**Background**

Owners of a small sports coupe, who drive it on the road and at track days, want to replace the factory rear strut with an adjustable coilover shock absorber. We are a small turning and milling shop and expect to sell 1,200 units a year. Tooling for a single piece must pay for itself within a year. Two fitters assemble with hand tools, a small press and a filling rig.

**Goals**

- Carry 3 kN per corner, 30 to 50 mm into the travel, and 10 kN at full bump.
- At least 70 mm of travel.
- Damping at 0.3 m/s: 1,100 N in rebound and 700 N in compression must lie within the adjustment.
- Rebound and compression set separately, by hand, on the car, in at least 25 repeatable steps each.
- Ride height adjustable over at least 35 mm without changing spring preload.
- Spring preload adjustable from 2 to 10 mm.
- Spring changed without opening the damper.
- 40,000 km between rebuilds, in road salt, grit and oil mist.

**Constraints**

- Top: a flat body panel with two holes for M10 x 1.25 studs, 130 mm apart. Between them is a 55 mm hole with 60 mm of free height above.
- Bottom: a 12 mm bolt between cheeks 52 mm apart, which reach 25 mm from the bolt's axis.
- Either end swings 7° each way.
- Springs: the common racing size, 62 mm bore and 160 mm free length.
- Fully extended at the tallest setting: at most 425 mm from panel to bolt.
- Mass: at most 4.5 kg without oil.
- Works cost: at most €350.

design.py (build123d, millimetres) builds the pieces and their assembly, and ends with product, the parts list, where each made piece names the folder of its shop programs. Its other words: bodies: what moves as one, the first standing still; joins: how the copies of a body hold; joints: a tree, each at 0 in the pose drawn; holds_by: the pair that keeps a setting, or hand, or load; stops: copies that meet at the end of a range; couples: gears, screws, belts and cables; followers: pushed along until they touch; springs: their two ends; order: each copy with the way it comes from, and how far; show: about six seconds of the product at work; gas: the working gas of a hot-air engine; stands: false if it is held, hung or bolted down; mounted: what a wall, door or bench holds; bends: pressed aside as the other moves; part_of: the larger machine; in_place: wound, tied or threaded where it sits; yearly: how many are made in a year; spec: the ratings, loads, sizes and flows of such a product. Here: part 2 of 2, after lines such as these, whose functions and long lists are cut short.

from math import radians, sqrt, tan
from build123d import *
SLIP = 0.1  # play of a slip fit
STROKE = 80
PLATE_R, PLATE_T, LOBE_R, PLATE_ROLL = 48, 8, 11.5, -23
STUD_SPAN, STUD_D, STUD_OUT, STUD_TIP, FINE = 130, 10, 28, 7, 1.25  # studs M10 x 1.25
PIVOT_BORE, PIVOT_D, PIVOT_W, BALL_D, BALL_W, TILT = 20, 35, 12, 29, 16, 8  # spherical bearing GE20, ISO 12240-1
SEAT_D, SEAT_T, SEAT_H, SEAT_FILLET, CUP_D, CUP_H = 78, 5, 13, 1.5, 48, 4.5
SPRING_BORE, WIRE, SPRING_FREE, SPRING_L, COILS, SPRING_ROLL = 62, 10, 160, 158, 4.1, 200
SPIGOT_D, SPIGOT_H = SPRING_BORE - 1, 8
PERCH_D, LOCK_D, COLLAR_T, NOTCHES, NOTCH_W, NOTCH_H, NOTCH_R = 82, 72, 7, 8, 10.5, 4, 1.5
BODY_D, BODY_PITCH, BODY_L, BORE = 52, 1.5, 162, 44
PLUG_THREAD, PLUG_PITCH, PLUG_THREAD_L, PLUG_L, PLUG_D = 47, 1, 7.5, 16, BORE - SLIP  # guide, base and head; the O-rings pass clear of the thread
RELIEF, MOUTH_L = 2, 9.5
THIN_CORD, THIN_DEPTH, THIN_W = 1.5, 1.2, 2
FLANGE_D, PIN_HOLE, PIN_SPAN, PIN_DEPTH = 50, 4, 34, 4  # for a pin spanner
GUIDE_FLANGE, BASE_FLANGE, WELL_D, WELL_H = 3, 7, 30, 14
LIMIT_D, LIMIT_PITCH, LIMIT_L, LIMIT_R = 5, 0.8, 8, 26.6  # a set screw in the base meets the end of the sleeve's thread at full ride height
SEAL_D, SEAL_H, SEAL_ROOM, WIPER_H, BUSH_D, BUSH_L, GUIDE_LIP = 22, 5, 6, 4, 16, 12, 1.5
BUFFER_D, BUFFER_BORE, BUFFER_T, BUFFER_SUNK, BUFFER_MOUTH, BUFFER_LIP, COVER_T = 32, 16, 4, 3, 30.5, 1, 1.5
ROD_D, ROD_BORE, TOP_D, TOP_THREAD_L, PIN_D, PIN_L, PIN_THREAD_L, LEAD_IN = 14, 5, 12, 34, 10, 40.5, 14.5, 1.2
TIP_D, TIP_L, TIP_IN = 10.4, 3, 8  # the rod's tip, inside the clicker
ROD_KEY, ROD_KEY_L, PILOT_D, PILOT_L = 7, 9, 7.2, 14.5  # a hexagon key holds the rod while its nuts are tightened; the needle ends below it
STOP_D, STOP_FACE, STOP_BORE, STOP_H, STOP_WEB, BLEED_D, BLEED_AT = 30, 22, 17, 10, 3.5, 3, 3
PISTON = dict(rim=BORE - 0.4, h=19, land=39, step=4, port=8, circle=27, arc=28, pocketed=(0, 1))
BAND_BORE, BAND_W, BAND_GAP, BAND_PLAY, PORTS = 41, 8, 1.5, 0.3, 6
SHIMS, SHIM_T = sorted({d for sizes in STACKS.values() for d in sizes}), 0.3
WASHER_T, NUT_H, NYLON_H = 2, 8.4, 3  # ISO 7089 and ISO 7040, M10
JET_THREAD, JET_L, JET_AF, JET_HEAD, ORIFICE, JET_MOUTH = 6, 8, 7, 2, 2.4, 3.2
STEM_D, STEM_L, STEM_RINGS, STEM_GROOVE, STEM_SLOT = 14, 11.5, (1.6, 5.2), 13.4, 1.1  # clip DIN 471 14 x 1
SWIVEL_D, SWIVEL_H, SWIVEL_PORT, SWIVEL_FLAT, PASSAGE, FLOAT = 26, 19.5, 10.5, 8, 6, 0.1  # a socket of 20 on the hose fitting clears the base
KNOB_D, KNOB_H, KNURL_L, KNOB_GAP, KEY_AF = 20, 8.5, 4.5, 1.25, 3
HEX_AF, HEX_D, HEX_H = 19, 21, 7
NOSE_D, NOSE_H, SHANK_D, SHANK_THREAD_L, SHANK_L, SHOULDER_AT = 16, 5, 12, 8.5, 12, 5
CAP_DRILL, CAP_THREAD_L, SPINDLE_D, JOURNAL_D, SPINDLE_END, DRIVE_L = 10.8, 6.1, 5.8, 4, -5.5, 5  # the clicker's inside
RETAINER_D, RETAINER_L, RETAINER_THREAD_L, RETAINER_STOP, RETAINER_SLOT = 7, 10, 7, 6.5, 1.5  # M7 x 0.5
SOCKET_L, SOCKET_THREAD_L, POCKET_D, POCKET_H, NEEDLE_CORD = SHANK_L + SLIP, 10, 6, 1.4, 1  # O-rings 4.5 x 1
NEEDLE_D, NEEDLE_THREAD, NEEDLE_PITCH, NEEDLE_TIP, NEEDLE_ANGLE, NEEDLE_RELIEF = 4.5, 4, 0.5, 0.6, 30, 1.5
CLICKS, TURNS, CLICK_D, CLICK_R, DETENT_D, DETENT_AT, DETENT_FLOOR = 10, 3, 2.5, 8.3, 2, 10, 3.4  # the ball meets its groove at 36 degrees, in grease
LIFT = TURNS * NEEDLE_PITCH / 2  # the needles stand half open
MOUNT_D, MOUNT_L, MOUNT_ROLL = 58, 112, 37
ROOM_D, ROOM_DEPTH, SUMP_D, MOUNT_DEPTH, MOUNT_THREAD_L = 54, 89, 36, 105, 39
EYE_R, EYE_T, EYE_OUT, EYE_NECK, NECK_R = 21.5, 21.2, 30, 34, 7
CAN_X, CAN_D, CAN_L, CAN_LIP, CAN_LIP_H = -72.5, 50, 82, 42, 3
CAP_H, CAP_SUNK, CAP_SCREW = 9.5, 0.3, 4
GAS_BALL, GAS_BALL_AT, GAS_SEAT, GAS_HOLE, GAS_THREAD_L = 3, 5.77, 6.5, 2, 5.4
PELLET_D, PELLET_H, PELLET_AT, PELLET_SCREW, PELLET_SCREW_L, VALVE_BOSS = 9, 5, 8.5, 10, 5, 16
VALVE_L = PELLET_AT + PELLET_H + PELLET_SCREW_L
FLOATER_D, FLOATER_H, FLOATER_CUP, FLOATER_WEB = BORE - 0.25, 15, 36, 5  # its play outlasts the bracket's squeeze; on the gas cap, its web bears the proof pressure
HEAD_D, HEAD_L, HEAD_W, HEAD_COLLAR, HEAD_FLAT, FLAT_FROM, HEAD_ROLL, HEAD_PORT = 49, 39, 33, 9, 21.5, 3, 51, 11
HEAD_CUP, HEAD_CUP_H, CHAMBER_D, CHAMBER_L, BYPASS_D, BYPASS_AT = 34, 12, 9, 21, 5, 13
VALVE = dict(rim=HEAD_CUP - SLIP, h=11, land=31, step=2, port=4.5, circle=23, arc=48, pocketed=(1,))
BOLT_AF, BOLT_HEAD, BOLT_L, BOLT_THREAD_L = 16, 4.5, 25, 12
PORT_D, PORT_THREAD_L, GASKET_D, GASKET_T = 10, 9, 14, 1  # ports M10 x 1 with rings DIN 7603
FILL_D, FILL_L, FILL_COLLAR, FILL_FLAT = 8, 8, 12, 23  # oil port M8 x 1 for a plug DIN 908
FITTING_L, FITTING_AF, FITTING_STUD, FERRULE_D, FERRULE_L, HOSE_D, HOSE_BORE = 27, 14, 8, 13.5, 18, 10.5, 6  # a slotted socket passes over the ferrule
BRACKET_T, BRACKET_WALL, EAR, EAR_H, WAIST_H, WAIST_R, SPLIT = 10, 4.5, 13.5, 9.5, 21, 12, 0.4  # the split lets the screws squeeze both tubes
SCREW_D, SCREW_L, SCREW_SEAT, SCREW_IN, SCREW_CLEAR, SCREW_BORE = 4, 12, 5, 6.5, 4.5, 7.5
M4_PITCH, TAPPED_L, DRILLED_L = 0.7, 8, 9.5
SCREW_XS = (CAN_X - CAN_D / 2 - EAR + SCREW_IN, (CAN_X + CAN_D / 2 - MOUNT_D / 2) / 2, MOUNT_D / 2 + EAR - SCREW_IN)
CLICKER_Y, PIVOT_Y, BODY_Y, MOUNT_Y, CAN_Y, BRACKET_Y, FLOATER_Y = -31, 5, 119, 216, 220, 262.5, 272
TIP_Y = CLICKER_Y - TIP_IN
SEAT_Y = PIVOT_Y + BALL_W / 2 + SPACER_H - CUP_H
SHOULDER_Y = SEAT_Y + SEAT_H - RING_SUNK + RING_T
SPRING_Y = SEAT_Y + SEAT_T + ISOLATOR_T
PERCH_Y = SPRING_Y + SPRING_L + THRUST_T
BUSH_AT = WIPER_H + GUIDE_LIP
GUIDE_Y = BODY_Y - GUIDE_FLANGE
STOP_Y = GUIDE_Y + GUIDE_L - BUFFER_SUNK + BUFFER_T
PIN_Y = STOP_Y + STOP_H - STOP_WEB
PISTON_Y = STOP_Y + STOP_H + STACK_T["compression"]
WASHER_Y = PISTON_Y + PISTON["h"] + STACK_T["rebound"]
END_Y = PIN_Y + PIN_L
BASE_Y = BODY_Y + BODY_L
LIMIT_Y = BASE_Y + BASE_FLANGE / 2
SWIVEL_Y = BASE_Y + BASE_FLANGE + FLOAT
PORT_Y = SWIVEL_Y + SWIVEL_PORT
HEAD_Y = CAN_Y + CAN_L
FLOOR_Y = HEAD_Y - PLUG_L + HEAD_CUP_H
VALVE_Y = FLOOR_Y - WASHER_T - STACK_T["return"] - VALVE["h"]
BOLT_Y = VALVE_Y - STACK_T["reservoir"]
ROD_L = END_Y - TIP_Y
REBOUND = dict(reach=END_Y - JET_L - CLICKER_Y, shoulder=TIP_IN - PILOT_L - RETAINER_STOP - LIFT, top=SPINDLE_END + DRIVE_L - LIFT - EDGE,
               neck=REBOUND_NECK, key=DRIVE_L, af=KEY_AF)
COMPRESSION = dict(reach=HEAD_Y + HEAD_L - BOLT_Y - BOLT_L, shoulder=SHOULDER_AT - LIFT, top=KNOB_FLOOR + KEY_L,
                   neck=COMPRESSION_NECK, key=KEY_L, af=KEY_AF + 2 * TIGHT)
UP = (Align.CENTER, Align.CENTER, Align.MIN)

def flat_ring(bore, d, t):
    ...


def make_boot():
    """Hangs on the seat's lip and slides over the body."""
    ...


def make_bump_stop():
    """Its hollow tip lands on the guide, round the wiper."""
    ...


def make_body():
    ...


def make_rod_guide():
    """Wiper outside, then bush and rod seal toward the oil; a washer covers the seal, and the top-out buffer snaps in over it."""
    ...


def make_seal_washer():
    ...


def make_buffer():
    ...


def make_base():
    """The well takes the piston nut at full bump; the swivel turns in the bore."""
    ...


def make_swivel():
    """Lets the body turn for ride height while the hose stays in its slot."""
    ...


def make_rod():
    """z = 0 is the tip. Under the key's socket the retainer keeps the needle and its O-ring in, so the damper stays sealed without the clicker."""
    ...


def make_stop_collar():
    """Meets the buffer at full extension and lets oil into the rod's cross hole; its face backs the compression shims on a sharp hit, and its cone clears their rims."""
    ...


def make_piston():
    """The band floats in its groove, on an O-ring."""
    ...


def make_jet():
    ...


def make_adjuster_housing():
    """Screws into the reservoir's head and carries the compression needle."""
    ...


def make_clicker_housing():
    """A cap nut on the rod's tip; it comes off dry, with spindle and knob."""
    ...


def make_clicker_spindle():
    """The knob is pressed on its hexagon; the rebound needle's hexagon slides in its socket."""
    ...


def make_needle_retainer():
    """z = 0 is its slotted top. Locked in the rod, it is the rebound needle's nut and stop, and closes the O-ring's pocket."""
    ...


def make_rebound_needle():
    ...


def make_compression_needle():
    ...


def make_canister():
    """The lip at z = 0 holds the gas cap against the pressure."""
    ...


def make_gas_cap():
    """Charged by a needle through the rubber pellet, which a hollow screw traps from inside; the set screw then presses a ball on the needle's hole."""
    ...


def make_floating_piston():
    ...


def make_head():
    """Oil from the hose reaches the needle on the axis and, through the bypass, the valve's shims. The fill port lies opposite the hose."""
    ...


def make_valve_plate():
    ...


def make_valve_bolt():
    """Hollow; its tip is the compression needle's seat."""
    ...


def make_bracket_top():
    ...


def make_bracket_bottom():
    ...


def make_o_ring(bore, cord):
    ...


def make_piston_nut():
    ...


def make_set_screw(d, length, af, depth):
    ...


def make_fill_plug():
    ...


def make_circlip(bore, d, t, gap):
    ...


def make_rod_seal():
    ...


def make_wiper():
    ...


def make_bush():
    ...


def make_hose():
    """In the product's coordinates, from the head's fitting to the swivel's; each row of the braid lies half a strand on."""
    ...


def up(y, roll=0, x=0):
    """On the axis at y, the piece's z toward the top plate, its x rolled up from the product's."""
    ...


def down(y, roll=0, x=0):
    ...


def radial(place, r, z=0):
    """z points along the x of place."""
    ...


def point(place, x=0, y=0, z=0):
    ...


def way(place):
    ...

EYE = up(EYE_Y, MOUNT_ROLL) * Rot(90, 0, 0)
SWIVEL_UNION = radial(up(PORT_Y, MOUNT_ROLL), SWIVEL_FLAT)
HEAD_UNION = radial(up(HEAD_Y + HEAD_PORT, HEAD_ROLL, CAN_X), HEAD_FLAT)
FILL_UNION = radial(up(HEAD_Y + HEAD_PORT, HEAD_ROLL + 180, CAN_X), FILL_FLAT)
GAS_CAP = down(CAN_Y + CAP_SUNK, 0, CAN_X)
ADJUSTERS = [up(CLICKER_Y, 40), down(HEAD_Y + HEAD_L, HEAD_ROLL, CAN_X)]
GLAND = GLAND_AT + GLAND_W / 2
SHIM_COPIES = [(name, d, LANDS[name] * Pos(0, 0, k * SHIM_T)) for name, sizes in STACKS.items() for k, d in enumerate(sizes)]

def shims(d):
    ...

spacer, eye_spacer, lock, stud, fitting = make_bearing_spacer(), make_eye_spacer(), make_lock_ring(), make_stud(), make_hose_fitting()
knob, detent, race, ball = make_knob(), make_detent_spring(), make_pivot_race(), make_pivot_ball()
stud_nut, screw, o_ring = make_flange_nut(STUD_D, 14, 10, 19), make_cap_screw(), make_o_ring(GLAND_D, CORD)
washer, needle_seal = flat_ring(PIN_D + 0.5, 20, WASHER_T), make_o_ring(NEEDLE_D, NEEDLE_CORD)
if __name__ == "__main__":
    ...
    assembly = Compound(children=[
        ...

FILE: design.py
        up(MOUNT_Y - COLLAR_T, 13) * lock,  # Lock ring-2
        down(SEAT_Y + SEAT_H) * make_boot(),  # Boot-1
        down(SHOULDER_Y) * make_bump_stop(),  # Bump stop-1
        down(BODY_Y) * make_body(),  # Body-1
        down(BODY_Y) * make_rod_guide(),  # Rod guide-1
        up(GUIDE_Y + WIPER_H) * make_wiper(),  # Wiper-1
        down(GUIDE_Y + BUSH_AT) * make_bush(),  # Guide bush-1
        down(GUIDE_Y + BUSH_AT + BUSH_L) * make_rod_seal(),  # Rod seal-1

        up(STOP_Y - BUFFER_T) * make_seal_washer(),  # Seal washer-1
        up(STOP_Y) * make_buffer(),  # Buffer-1
        up(BASE_Y, MOUNT_ROLL - 90) * make_base(),  # Base-1
        radial(up(LIMIT_Y, MOUNT_ROLL), LIMIT_R) * make_set_screw(LIMIT_D, LIMIT_L, 2.5, 2),  # Limit screw-1
        up(BODY_Y + GLAND) * o_ring,  # Bore seal-1
        up(BASE_Y - GLAND) * o_ring,  # Bore seal-2
        up(SWIVEL_Y, MOUNT_ROLL) * make_swivel(),  # Swivel-1
        *[up(SWIVEL_Y - z - THIN_W / 2) * make_o_ring(11.5, THIN_CORD) for z in STEM_RINGS],  # Swivel seal
        up(BASE_Y - PLUG_L + WELL_H - FLOAT) * make_circlip(STEM_GROOVE, 17.5, 1, 3.3),  # Swivel circlip-1
        down(TIP_Y) * make_rod(),  # Rod-1
        down(STOP_Y) * make_stop_collar(),  # Stop collar-1
        down(PISTON_Y) * make_piston(),  # Piston-1
        down(PISTON_Y + PISTON["h"] / 2) * make_o_ring(38.5, THIN_CORD),  # Piston seal-1
        down(PISTON_Y + (PISTON["h"] - BAND_W) / 2) * make_circlip(BAND_BORE, BORE - SLIP / 2, BAND_W, BAND_GAP),  # Piston band-1
        *shims(38),  # Shim 38
        *shims(34),  # Shim 34
        *shims(30),  # Shim 30
        *shims(26),  # Shim 26
        *shims(22),  # Shim 22
        *shims(14),  # Shim 14
        down(WASHER_Y) * washer,  # Washer-1
        down(WASHER_Y + WASHER_T) * make_piston_nut(),  # Piston nut-1
        up(END_Y) * make_jet(),  # Jet-1
        ADJUSTERS[0] * make_rebound_needle(),  # Rebound needle-1
        ADJUSTERS[1] * make_compression_needle(),  # Compression needle-1
        up(TIP_Y + PILOT_L) * make_needle_retainer(),  # Needle retainer-1
        ADJUSTERS[0] * make_clicker_housing(),  # Clicker housing-1
        ADJUSTERS[0] * make_clicker_spindle(),  # Clicker spindle-1
        ADJUSTERS[1] * make_adjuster_housing(),  # Adjuster housing-1
        up(TIP_Y + PILOT_L + RETAINER_L + POCKET_H / 2) * needle_seal,  # Needle seal-1
        ADJUSTERS[1] * Pos(0, 0, -SOCKET_L - POCKET_H / 2) * needle_seal,  # Needle seal-2
        *[place * Pos(0, 0, HEX_H + KNOB_GAP) * knob for place in ADJUSTERS],  # Knob

        *[radial(place, DETENT_FLOOR, DETENT_AT) * detent for place in ADJUSTERS],  # Detent spring
        *[radial(place, CLICK_R - DETENT_D / 2, DETENT_AT) * Sphere(DETENT_D / 2) for place in ADJUSTERS],  # Detent ball
        down(CAN_Y, 0, CAN_X) * make_canister(),  # Canister-1
        GAS_CAP * make_gas_cap(),  # Gas cap-1
        GAS_CAP * Pos(0, 0, PELLET_AT) * Cylinder(PELLET_D / 2 + 0.5, PELLET_H, align=UP),  # Gas pellet-1
        GAS_CAP * Pos(0, 0, VALVE_L) * make_set_screw(PELLET_SCREW, PELLET_SCREW_L, 5, PELLET_SCREW_L),  # Pellet screw-1
        GAS_CAP * Pos(0, 0, GAS_BALL_AT) * Sphere(GAS_BALL / 2),  # Gas ball-1
        GAS_CAP * Pos(0, 0, GAS_BALL_AT - GAS_BALL / 2 - CAP_SCREW) * Rot(180, 0, 0) * make_set_screw(CAP_SCREW, CAP_SCREW, 2, 1.5),  # Gas screw-1
        up(FLOATER_Y, 0, CAN_X) * make_floating_piston(),  # Floating piston-1
        up(CAN_Y + (CAN_LIP_H + CAP_SUNK + CAP_H) / 2, 0, CAN_X) * o_ring,  # Bore seal-3
        up(FLOATER_Y - FLOATER_H / 2, 0, CAN_X) * o_ring,  # Bore seal-4
        up(HEAD_Y - GLAND, 0, CAN_X) * o_ring,  # Bore seal-5

        up(HEAD_Y, HEAD_ROLL, CAN_X) * make_head(),  # Head-1
        FILL_UNION * flat_ring(FILL_D + 0.2, FILL_COLLAR, GASKET_T),  # Fill ring-1
        FILL_UNION * Pos(0, 0, GASKET_T) * make_fill_plug(),  # Fill plug-1
        up(FLOOR_Y, 0, CAN_X) * washer,  # Washer-2
        down(VALVE_Y, 0, CAN_X) * make_valve_plate(),  # Valve plate-1
        down(VALVE_Y + VALVE["h"] / 2, 0, CAN_X) * make_o_ring(31.5, THIN_CORD),  # Valve seal-1
        down(BOLT_Y, 0, CAN_X) * make_valve_bolt(),  # Valve bolt-1
        up(BRACKET_Y + BRACKET_T) * make_bracket_top(),  # Bracket top-1
        down(BRACKET_Y) * make_bracket_bottom(),  # Bracket bottom-1
        *[Pos(x, BRACKET_Y + BRACKET_T / 2, PLATE_R - SCREW_SEAT) * Rot(180, 0, 0) * screw for x in SCREW_XS],  # Bracket screw
        *[place * flat_ring(PORT_D + 0.2, GASKET_D, GASKET_T) for place in (HEAD_UNION, SWIVEL_UNION)],  # Port ring
        *[place * Pos(0, 0, GASKET_T) * fitting for place in (HEAD_UNION, SWIVEL_UNION)],  # Hose fitting
        Location() * make_hose(),  # Hose-1
    ])

ALU, ALLOY, SPRING_STEEL, STAINLESS_SPRING = "aluminium 6061-T6", "alloy steel 42CrMo4", "spring steel", "stainless spring steel 301"
RED, BLACK, YELLOW_ZINC, BLACK_ZINC = "#a8141f anodised", "black anodised", "#cfc47a zinc steel", "#1c1c1e zinc steel"


def thread(male, d, pitch, z0, z1):
    return {"male": male, "d": d, "pitch": pitch, "from": [0, 0, z0], "to": [0, 0, z1]}


def across(d, pitch, start, end):
    return {"male": False, "d": d, "pitch": pitch, "from": start, "to": end}


def made(name, material, finish, *threads, **more):
    return name, {"folder": name.lower().replace(" ", "_"), "material": material, "finish": finish, **({"threads": threads} if threads else {}), **more}


def bought(name, sold_as, material, finish, *threads, **more):
    return name, {"bought": sold_as, "material": material, "finish": finish, **({"threads": threads} if threads else {}), **more}


def put(*copies, way, travel=60, **more):
    return {"put": copies, "from": way, "travel": travel, **more}


def each(*copies, way, travel=60):
    return [put(copy, way=way, travel=travel) for copy in copies]


def group(name, *steps):
    return {"group": name, "steps": [{"put": [steps[0]]}, *steps[1:]]}


def stack(name):
    """The copies of one shim stack, from the ports outward."""
    sizes = [d for _, d, _ in SHIM_COPIES]
    return [f"Shim {d}-{sizes[:k + 1].count(d)}" for k, (of, d, _) in enumerate(SHIM_COPIES) if of == name]


def adjuster(k, housing, stem, out):
    """Stem, detent and knob go into the housing before it is screwed home."""
    side, back = way(radial(ADJUSTERS[k - 1], 0)), [-v for v in out]
    return group(f"adjuster {k}", housing, put(stem, way=back, travel=40), *each(f"Detent spring-{k}", f"Detent ball-{k}", way=side, travel=15),
                 put(f"Knob-{k}", way=out, travel=15))


def needle_thread(shoulder, top, key, **_):
    return thread(True, NEEDLE_THREAD, NEEDLE_PITCH, shoulder + NEEDLE_RELIEF, top - key)


def screw_joint(name, on, place, pitch, span, **more):
    return {"name": name, "type": "screw", "on": on, "moves": name, "at": point(place), "axis": way(place), "pitch": pitch, "range": span, **more}


def slide(name, on, place, span, **more):
    return {"name": name, "type": "slide", "on": on, "moves": name, "at": point(place), "axis": way(place), "range": span, **more}


TOP, BOTTOM, EYE_WAY = [0, -1, 0], [0, 1, 0], way(EYE)
EYE_BACK = [-v for v in EYE_WAY]
PLUG_MALE = thread(True, PLUG_THREAD, PLUG_PITCH, RELIEF, PLUG_THREAD_L)
PIVOT = "spherical plain bearing GE20, 20 x 35 x 16, PTFE lined"
HOSE = "convoluted PTFE hose assembly DN6, stainless braid, two M10 x 1 swivel ends, 100 bar, bend radius 18"
LOWER, RAISE = MOUNT_Y + MOUNT_DEPTH - SWIVEL_Y - SWIVEL_H, LIMIT_Y - LIMIT_D / 2 - MOUNT_Y - MOUNT_THREAD_L  # the ferrule stays clear of the slot's ends
PER_MM = 360 / BODY_PITCH
SHUT = -TURNS * 180
SLACKEN, WIND_UP, RING_GAP = SPRING_FREE - SPRING_L, 8, MOUNT_Y - PERCH_Y - 3 * COLLAR_T  # the perch's travel each way, and the room between the lock rings
BUMP_LOAD, PEAK_BAR = 10000, 75  # spring, gas and bump stop at full stroke; oil at 2 m/s with the compression needle shut

product = {
    "name": "Coilover with remote reservoir",
    "yearly": 1200,
    "part_of": "car rear suspension",
    "stands": False,
    "mounted": ["Lower mount-1"],
    "pieces": dict([
        made("Top plate", ALU, RED),
        made("Stud", ALLOY, YELLOW_ZINC, thread(True, STUD_D, FINE, PLATE_T - 1, PLATE_T + STUD_OUT)),
        made("Bearing spacer", "steel C45", "zinc steel"),
        made("Upper seat", ALU, BLACK),
        made("Shoulder ring", ALLOY, "zinc steel"),
        made("Isolator", "rubber CR", "black rubber"),
        made("Spring", SPRING_STEEL, "#d0140c paint"),  # silicon-chromium wire 54SiCr6 of 2050 MPa, stress relieved, ends ground, peened and preset
        made("Thrust washer", "acetal (POM)", "black plastic"),
        made("Perch", ALU, "aluminium", thread(False, BODY_D, BODY_PITCH, -COLLAR_T, SPIGOT_H)),
        made("Lock ring", ALU, "aluminium", thread(False, BODY_D, BODY_PITCH, -COLLAR_T, 0)),
        made("Boot", "rubber CR", "black rubber", flexible=True),
        made("Bump stop", "foam", "#d9c58a plastic"),  # microcellular polyurethane
        made("Body", "structural steel S355", BLACK_ZINC, thread(True, BODY_D, BODY_PITCH, 0, BODY_L),
             thread(False, PLUG_THREAD, PLUG_PITCH, 0, PLUG_THREAD_L), thread(False, PLUG_THREAD, PLUG_PITCH, BODY_L - PLUG_THREAD_L, BODY_L)),
        made("Rod guide", ALU, BLACK, PLUG_MALE),
        made("Seal washer", "mild steel S235", "steel"),
        made("Buffer", "rubber NBR", "black rubber"),
        made("Base", ALU, BLACK, PLUG_MALE, across(LIMIT_D, LIMIT_PITCH, [0, FLANGE_D / 2, -BASE_FLANGE / 2], [0, FLANGE_D / 2 - LIMIT_L, -BASE_FLANGE / 2])),
        made("Swivel", "steel C45", BLACK_ZINC, across(PORT_D, 1, [SWIVEL_FLAT, 0, -SWIVEL_PORT], [SWIVEL_FLAT - PORT_THREAD_L, 0, -SWIVEL_PORT])),
        made("Rod", ALLOY, "chrome", thread(True, TOP_D, FINE, TIP_L, TOP_THREAD_L), thread(True, PIN_D, 1, ROD_L - PIN_THREAD_L, ROD_L),
             thread(False, RETAINER_D, NEEDLE_PITCH, PILOT_L, PILOT_L + RETAINER_THREAD_L + 1), thread(False, JET_THREAD, 1, ROD_L - JET_L - 2, ROD_L)),
        made("Stop collar", ALLOY, "steel"),
        made("Piston", ALU, "aluminium"),
        *[made(f"Shim {d}", SPRING_STEEL, "steel") for d in SHIMS],  # hardened valve strip of 1800 MPa
        made("Jet", "steel C45", "steel", thread(True, JET_THREAD, 1, RELIEF, JET_L)),
        made("Adjuster housing", "steel C45", "nickel", thread(True, SHANK_D, 1, -SHANK_THREAD_L, -RELIEF),
             thread(False, NEEDLE_THREAD, NEEDLE_PITCH, SHOULDER_AT, HEX_H + NOSE_H)),
        made("Clicker housing", "steel C45", "nickel", thread(False, TOP_D, FINE, 0, CAP_THREAD_L)),
        made("Clicker spindle", "stainless steel 420", "stainless steel"),
        made("Needle retainer", "brass C360", "brass", thread(True, RETAINER_D, NEEDLE_PITCH, -RETAINER_THREAD_L, 0), thread(False, NEEDLE_THREAD, NEEDLE_PITCH, -RETAINER_STOP, 0)),
        made("Rebound needle", "stainless steel 420", "stainless steel", needle_thread(**REBOUND)),
        made("Compression needle", "stainless steel 420", "stainless steel", needle_thread(**COMPRESSION)),
        made("Knob", ALU, RED),
        made("Detent spring", STAINLESS_SPRING, "stainless steel"),
        made("Lower mount", ALU, BLACK, thread(False, BODY_D, BODY_PITCH, EYE_OUT + MOUNT_L - MOUNT_THREAD_L, EYE_OUT + MOUNT_L)),
        made("Eye spacer", ALLOY, "#9aa398 zinc flake"),
        made("Canister", ALU, "#cfc2a2 anodised", thread(False, PLUG_THREAD, PLUG_PITCH, CAN_L - PLUG_THREAD_L, CAN_L)),
        made("Gas cap", ALU, BLACK, thread(False, CAP_SCREW, M4_PITCH, 0, GAS_THREAD_L), thread(False, PELLET_SCREW, 1, VALVE_L - PELLET_SCREW_L - 1.5, VALVE_L)),
        made("Floating piston", ALU, "aluminium"),
        made("Head", ALU, "aluminium", PLUG_MALE, thread(False, SHANK_D, 1, -HEAD_L, SOCKET_THREAD_L - HEAD_L),
             thread(False, PIN_D, 1, PLUG_L - HEAD_CUP_H - BOLT_THREAD_L, PLUG_L - HEAD_CUP_H),
             across(PORT_D, 1, [HEAD_FLAT, 0, -HEAD_PORT], [HEAD_FLAT - PORT_THREAD_L, 0, -HEAD_PORT]),
             across(FILL_D, 1, [-FILL_FLAT, 0, -HEAD_PORT], [FILL_L - FILL_FLAT, 0, -HEAD_PORT])),
        made("Valve plate", ALU, "aluminium"),
        made("Valve bolt", "steel C45", "steel", thread(True, PIN_D, 1, BOLT_L - BOLT_THREAD_L, BOLT_L)),
        made("Bracket top", ALU, BLACK),
        made("Bracket bottom", ALU, BLACK),
        bought("Stud nut", "serrated flange nut M10 x 1.25, 14 across flats, flange 19, class 10", "steel", YELLOW_ZINC, thread(False, STUD_D, FINE, 0, 10)),
        bought("Top nut", "prevailing-torque flange nut M12 x 1.25, 17 across flats, flange 22, class 10", "steel", YELLOW_ZINC, thread(False, TOP_D, FINE, 0, 12)),
        bought("Bearing race", PIVOT, "bearing steel", "blackened steel"),
        bought("Bearing ball", PIVOT, "bearing steel", "chrome"),
        bought("Retaining ring", "spiral retaining ring for a 35 bore, 1.4 thick, groove 37 x 1.6", STAINLESS_SPRING, "stainless steel", flexible=True),
        bought("Swivel circlip", "shaft circlip DIN 471 14 x 1, groove 13.4 x 1.1", SPRING_STEEL, "blackened steel", flexible=True),
        bought("Wiper", "rod wiper 14 x 22 x 4, metal cased", "rubber NBR", "black rubber"),
        bought("Guide bush", "wrapped composite bush 14 x 16 x 12, ISO 3547", "steel with bronze and PTFE lining", "tin-plated steel"),
        bought("Rod seal", "shock absorber rod seal 14 x 22 x 5, nitrile u-cup, 100 bar", "rubber NBR", "black rubber"),
        bought("Piston band", "split piston band 44 x 41 x 8", "PTFE", "#6b4a2f plastic", flexible=True),
        bought("Gas pellet", "self-sealing gas valve pellet 10 x 5", "rubber NBR", "black rubber"),
        bought("Pellet screw", "hollow lock screw M10 x 1 x 5, hexagon 5 through", "steel", "blackened steel", thread(True, PELLET_SCREW, 1, -PELLET_SCREW_L, 0)),
        bought("Gas ball", "ball 3, stainless 420", "stainless steel 420", "stainless steel"),
        bought("Fill plug", "screw plug DIN908 M8x1, steel, hexagon socket 4", "mild steel S235", "zinc steel", thread(True, FILL_D, 1, -FILL_L, -1.5)),
        bought("Fill ring", "flat sealing ring DIN 7603 8 x 12 x 1, aluminium, for M8", "aluminium", "aluminium"),
        bought("Port ring", "flat sealing ring DIN 7603 10 x 14 x 1, aluminium, for M10", "aluminium", "aluminium"),
        bought("Detent ball", "ball 2, stainless 420", "stainless steel 420", "stainless steel"),
        bought("Gas screw", "ISO4026 M4x4", "stainless steel A2", "#1c1c1e stainless steel"),
        bought("Limit screw", "ISO4026 M5x8", "stainless steel A2", "#1c1c1e stainless steel"),
        bought("Bracket screw", "ISO4762 M4x12", "stainless steel A2", "stainless steel"),
        bought("Hose fitting", HOSE, "steel", "#b5ad84 zinc steel", thread(True, PORT_D, 1, -FITTING_STUD, 0)),
        bought("Hose", HOSE, "PTFE with stainless braid", "#b0a898 stainless steel", flexible=True, tube=HOSE_D),
        *[(name, {"bought": size}) for name, size in {
            "Bore seal": "ORING 40x2.5", "Swivel seal": "ORING 11.5x1.5", "Piston seal": "ORING 38.5x1.5", "Valve seal": "ORING 31.5x1.5", "Needle seal": "ORING 4.5x1",
            "Washer": "ISO7089 M10", "Piston nut": "ISO10511 M10x1"}.items()],
    ]),
    "bodies": {
        "frame": ["Lower mount-1", "Bearing race-2", "Retaining ring-2"],
        "height": ["Swivel-1", "Swivel seal-1", "Swivel seal-2", "Swivel circlip-1", "Hose-1", "Canister-1", "Gas cap-1", "Gas pellet-1", "Gas screw-1",
                   "Pellet screw-1", "Gas ball-1", "Fill ring-1", "Fill plug-1", "Bore seal-3", "Bore seal-5", "Head-1", "Washer-2", *stack("return"), *stack("reservoir"),
                   "Valve plate-1", "Valve seal-1", "Valve bolt-1", "Adjuster housing-1", "Needle seal-2", "Detent spring-2", "Bracket top-1", "Bracket bottom-1",
                   *[f"Bracket screw-{k}" for k in (1, 2, 3)], *[f"{name}-{k}" for name in ("Port ring", "Hose fitting") for k in (1, 2)]],
        "body": ["Body-1", "Rod guide-1", "Wiper-1", "Guide bush-1", "Rod seal-1", "Seal washer-1", "Buffer-1", "Base-1", "Limit screw-1", "Bore seal-1", "Bore seal-2"],
        "preload": ["Perch-1", "Thrust washer-1"],  # the thrust washer slips, so that the spring doesn't turn with the perch
        "perch lock": ["Lock ring-1"],
        "height lock": ["Lock ring-2"],
        "stroke": ["Rod-1", "Stop collar-1", "Piston-1", "Piston seal-1", "Piston band-1", *stack("compression"), *stack("rebound"), "Washer-1", "Piston nut-1",
                   "Jet-1", "Shoulder ring-1", "Upper seat-1", "Isolator-1", "Boot-1", "Bump stop-1", "Bearing spacer-1", "Bearing spacer-2", "Bearing ball-1", "Top nut-1",
                   "Needle retainer-1", "Needle seal-1", "Clicker housing-1", "Detent spring-1"],
        "top plate": ["Top plate-1", "Stud-1", "Stud-2", "Stud nut-1", "Stud nut-2", "Bearing race-1", "Retaining ring-1"],
        "eye": ["Bearing ball-2", "Eye spacer-1", "Eye spacer-2"],
        "rebound": ["Clicker spindle-1", "Knob-1"],
        "needle": ["Rebound needle-1"],
        "compression": ["Compression needle-1", "Knob-2"],
        "click 1": ["Detent ball-1"],
        "click 2": ["Detent ball-2"],
        "gas": ["Floating piston-1", "Bore seal-4"],
    },
    # Guide, base, head, jet, valve bolt, needle retainer, adjuster housing and the small screws take thread locker; the body's thread takes anti-seize paste
    "joins": [
        *[[f"Stud-{k}", "Top plate-1", "press"] for k in (1, 2)],
        *[[f"Eye spacer-{k}", "Bearing ball-2", "press"] for k in (1, 2)],
        ["Bearing race-1", "Top plate-1", "press"], ["Bearing race-2", "Lower mount-1", "press"],
        *[[copy, "Rod guide-1", "press"] for copy in ("Wiper-1", "Guide bush-1")], ["Buffer-1", "Rod guide-1", "snap"],
        ["Knob-1", "Clicker spindle-1", "press"], ["Knob-2", "Compression needle-1", "press"],  # on the hexagon, with retaining compound
        ["Bump stop-1", "Rod-1", "press"], ["Boot-1", "Upper seat-1", "snap"], ["Gas pellet-1", "Gas cap-1", "press"],
        ["Bore seal-3", "Canister-1", "press"],  # the ring grips only until the gas is in, which then holds the cap on the canister's lip
        *[[f"Bracket {half}-1", "Canister-1", "clamp"] for half in ("top", "bottom")],  # they clamp the lower mount too, and slide on it only when slackened
        *[[f"Hose fitting-{k}", "Hose-1", "crimp"] for k in (1, 2)],
    ],

    "joints": [
        # With lock ring and bracket slackened, the body screws in its sleeve and takes swivel, hose and reservoir along.
        slide("height", "frame", up(PORT_Y), [-LOWER, RAISE], after={"height lock": (LOWER + 1) * PER_MM}, holds_by=["Lock ring-2", "Lower mount-1"]),
        {"name": "body", "type": "hinge", "on": "height", "moves": "body", "at": point(up(BASE_Y)), "axis": TOP},
        screw_joint("height lock", "body", up(MOUNT_Y), BODY_PITCH, [-RAISE * PER_MM, RING_GAP * PER_MM], after={"height": RAISE}),
        screw_joint("preload", "body", up(PERCH_Y), BODY_PITCH, [-SLACKEN * PER_MM, WIND_UP * PER_MM], after={"perch lock": -(SLACKEN + 1) * PER_MM}, holds_by=["Lock ring-1", "Perch-1"]),
        screw_joint("perch lock", "body", up(PERCH_Y), BODY_PITCH, [-RING_GAP * PER_MM, WIND_UP * PER_MM], after={"preload": WIND_UP * PER_MM}),
        slide("stroke", "body", down(PISTON_Y), [0, STROKE], holds_by="load"),
        {"name": "top plate", "type": "ball", "on": "stroke", "moves": "top plate", "at": point(up(PIVOT_Y)), "axis": TOP, "range": [-TILT, TILT], "holds_by": "load"},
        {"name": "eye", "type": "ball", "on": "frame", "moves": "eye", "at": point(EYE), "axis": EYE_WAY, "range": [-TILT, TILT], "holds_by": "load"},
        {"name": "rebound", "type": "hinge", "on": "stroke", "moves": "rebound", "at": point(ADJUSTERS[0]), "axis": TOP, "range": [SHUT, -SHUT], "holds_by": ["Detent ball-1", "Knob-1"]},
        slide("needle", "rebound", ADJUSTERS[0], [-LIFT, LIFT]),
        screw_joint("compression", "height", ADJUSTERS[1], NEEDLE_PITCH, [SHUT, -SHUT], holds_by=["Detent ball-2", "Knob-2"]),
        *[slide(f"click {k}", on, radial(ADJUSTERS[k - 1], CLICK_R, DETENT_AT), [-0.3, 0]) for k, on in ((1, "stroke"), (2, "height"))],
        slide("gas", "height", up(FLOATER_Y, 0, CAN_X), [FLOATER_Y - BOLT_Y + BOLT_HEAD, FLOATER_Y - FLOATER_H - CAN_Y - CAP_SUNK - CAP_H], holds_by="load"),
    ],
    "couples": [
        {"follows": "body", "drive": "height", "ratio": PER_MM, "between": ["Body-1", "Lower mount-1"]},
        {"follows": "needle", "drive": "rebound", "ratio": NEEDLE_PITCH / 360, "between": ["Needle retainer-1", "Rebound needle-1"]},
    ],
    "followers": [{"joint": f"click {k}", "between": [f"Detent ball-{k}", f"Knob-{k}"], "toward": 1} for k in (1, 2)],
    "stops": [
        {"joint": "height", "at": RAISE, "between": ["Limit screw-1", "Lower mount-1"]},
        {"joint": "height", "at": -LOWER, "between": ["Swivel-1", "Lower mount-1"]},
        {"joint": "stroke", "at": 0, "between": ["Stop collar-1", "Buffer-1"]},
        {"joint": "needle", "at": -LIFT, "between": ["Rebound needle-1", "Jet-1"]},
        {"joint": "needle", "at": LIFT, "between": ["Rebound needle-1", "Needle retainer-1"]},
        {"joint": "compression", "at": SHUT, "between": ["Compression needle-1", "Valve bolt-1"]},
        {"joint": "compression", "at": -SHUT, "between": ["Compression needle-1", "Adjuster housing-1"]},
    ],

    "bends": [
        ["Boot-1", "Perch-1"], ["Boot-1", "Lock ring-1"],  # the boot folds up on the perch and never gets as far as the lock ring
        ["Bump stop-1", "Rod guide-1"],
    ],
    "springs": [
        {"copy": "Spring-1", "from": ["preload", point(up(SPRING_Y + SPRING_L))], "to": ["stroke", point(up(SPRING_Y))]},
        *[{"copy": f"Detent spring-{k}", "from": [on, point(ADJUSTERS[k - 1], DETENT_FLOOR, 0, DETENT_AT)],
           "to": [f"click {k}", point(ADJUSTERS[k - 1], CLICK_R - DETENT_D, 0, DETENT_AT)]} for k, on in ((1, "stroke"), (2, "height"))],
    ],
    "order": [
        group("mount", "Lower mount-1", put("Bearing race-2", "Bearing ball-2", way=EYE_BACK), put("Retaining ring-2", way=EYE_BACK),
              put("Eye spacer-1", way=EYE_WAY), put("Eye spacer-2", way=EYE_BACK)),
        {"put": ["@mount"]},
        group("guide", "Rod guide-1", put("Wiper-1", way=TOP), *each("Guide bush-1", "Rod seal-1", "Seal washer-1", "Buffer-1", "Bore seal-1", way=BOTTOM)),
        group("piston", "Piston-1", *each("Piston seal-1", "Piston band-1", way=BOTTOM)),
        group("needle", "Rebound needle-1", *each("Needle seal-1", "Needle retainer-1", way=TOP, travel=30)),
        group("rod", "Rod-1", put("@guide", way=BOTTOM, travel=90),
              *each("Stop collar-1", *stack("compression")[::-1], "@piston", *stack("rebound"), "Washer-1", "Piston nut-1", "Jet-1", way=BOTTOM),
              put("@needle", way=TOP, travel=240)),
        group("swivel", "Swivel-1", *each("Swivel seal-1", "Swivel seal-2", way=TOP)),
        group("base", "Base-1", put("Bore seal-2", way=TOP), put("@swivel", way=BOTTOM), put("Swivel circlip-1", way=TOP)),
        group("tube", "Body-1", put("@base", way=BOTTOM), *each("Lock ring-2", "Lock ring-1", "Perch-1", way=TOP, travel=110), put("@rod", way=TOP, travel=110)),
        put("@tube", way=TOP, travel=110),
        # Limit screw and hose go in and come out through the slot; a slotted socket tightens the hose's fitting
        *each("Limit screw-1", "Port ring-2", "Hose fitting-2", way=way(SWIVEL_UNION), travel=40),
        group("cap", "Gas cap-1", *each("Gas pellet-1", "Pellet screw-1", "Bore seal-3", way=BOTTOM)),
        group("floater", "Floating piston-1", put("Bore seal-4", way=BOTTOM)),
        group("valve", "Valve plate-1", put("Valve seal-1", way=TOP)),
        adjuster(2, "Adjuster housing-1", "Compression needle-1", BOTTOM),
        group("head", "Head-1", *each("Bore seal-5", "Washer-2", *stack("return")[::-1], "@valve", *stack("reservoir"), "Valve bolt-1", way=TOP),
              *each("Needle seal-2", "@adjuster 2", way=BOTTOM)),
        group("reservoir", "Canister-1", *each("@cap", "@floater", "@head", way=BOTTOM, travel=90)),
        put("Bracket top-1", way=[0, 0, 1]), put("@reservoir", way=[0, 0, -1]), put("Bracket bottom-1", way=[0, 0, -1]),
        put("Bracket screw-1", "Bracket screw-2", "Bracket screw-3", way=[0, 0, -1]),
        *each("Port ring-1", "Hose fitting-1", way=way(HEAD_UNION), travel=30),
        {"put": ["Hose-1"], "in_place": "threaded"},  # it comes crimped to both fittings
        # With the rod out and the floating piston on the gas cap, both sides are evacuated and oil fills the damper through the head.
        # Gas then pushes a measured 41 cm3 back out, which sets the piston; the port is plugged, the gas brought to 10 bar, and the bare damper tested
        *each("Fill ring-1", "Fill plug-1", way=way(FILL_UNION), travel=20), *each("Gas ball-1", "Gas screw-1", way=TOP, travel=15),
        group("seat", "Upper seat-1", *each("Isolator-1", "Boot-1", way=BOTTOM)),
        *each("Thrust washer-1", "Bump stop-1", "Shoulder ring-1", "Spring-1", "@seat", "Bearing spacer-2", way=TOP, travel=220),
        group("plate", "Top plate-1", put("Bearing race-1", "Bearing ball-1", way=BOTTOM), put("Retaining ring-1", way=BOTTOM), put("Stud-1", "Stud-2", way=BOTTOM),
              put("Stud nut-1", "Stud nut-2", way=TOP)),
        adjuster(1, "Clicker housing-1", "Clicker spindle-1", TOP),
        *each("@plate", "Bearing spacer-1", "Top nut-1", "@adjuster 1", way=TOP),
    ],
    "spec": {
        "mates": [["Stud-1", "M10x1.25"], ["Stud-2", "M10x1.25"]],
        "loads": [{"on": "Top plate-1", "newtons": BUMP_LOAD, "way": BOTTOM}, *[{"in": copy, "bar": PEAK_BAR} for copy in ("Body-1", "Canister-1")]],
        "flows": [
            {"of": "oil", "bar": PEAK_BAR, "in": point(down(PIN_Y - BLEED_AT), STOP_D / 2 - 1), "out": point(down(END_Y + JET_HEAD - 0.5)),
             "open": {"rebound": -SHUT}, "shut": {"rebound": SHUT}},
            {"of": "oil", "bar": PEAK_BAR, "in": point(up(SWIVEL_Y - STEM_L + 1)), "out": point(up(BOLT_Y - BOLT_HEAD + 1, 0, CAN_X)),
             "open": {"compression": -SHUT}, "shut": {"compression": SHUT}},
        ],
    },
    "show": [
        {"move": {"rebound": -360, "compression": -360}, "seconds": 1},
        {"move": {"stroke": 65, "gas": 65 * (ROD_D / BORE) ** 2, "top plate.tilt": 5}, "seconds": 1.2},
        {"move": {"stroke": 0, "gas": 0, "top plate.tilt": 0}, "seconds": 1.6},
        {"move": {"stroke": 45, "gas": 45 * (ROD_D / BORE) ** 2, "top plate.tilt": -4}, "seconds": 0.8},
        {"move": {"stroke": 0, "gas": 0, "top plate.tilt": 0}, "seconds": 1.4},
    ],
}
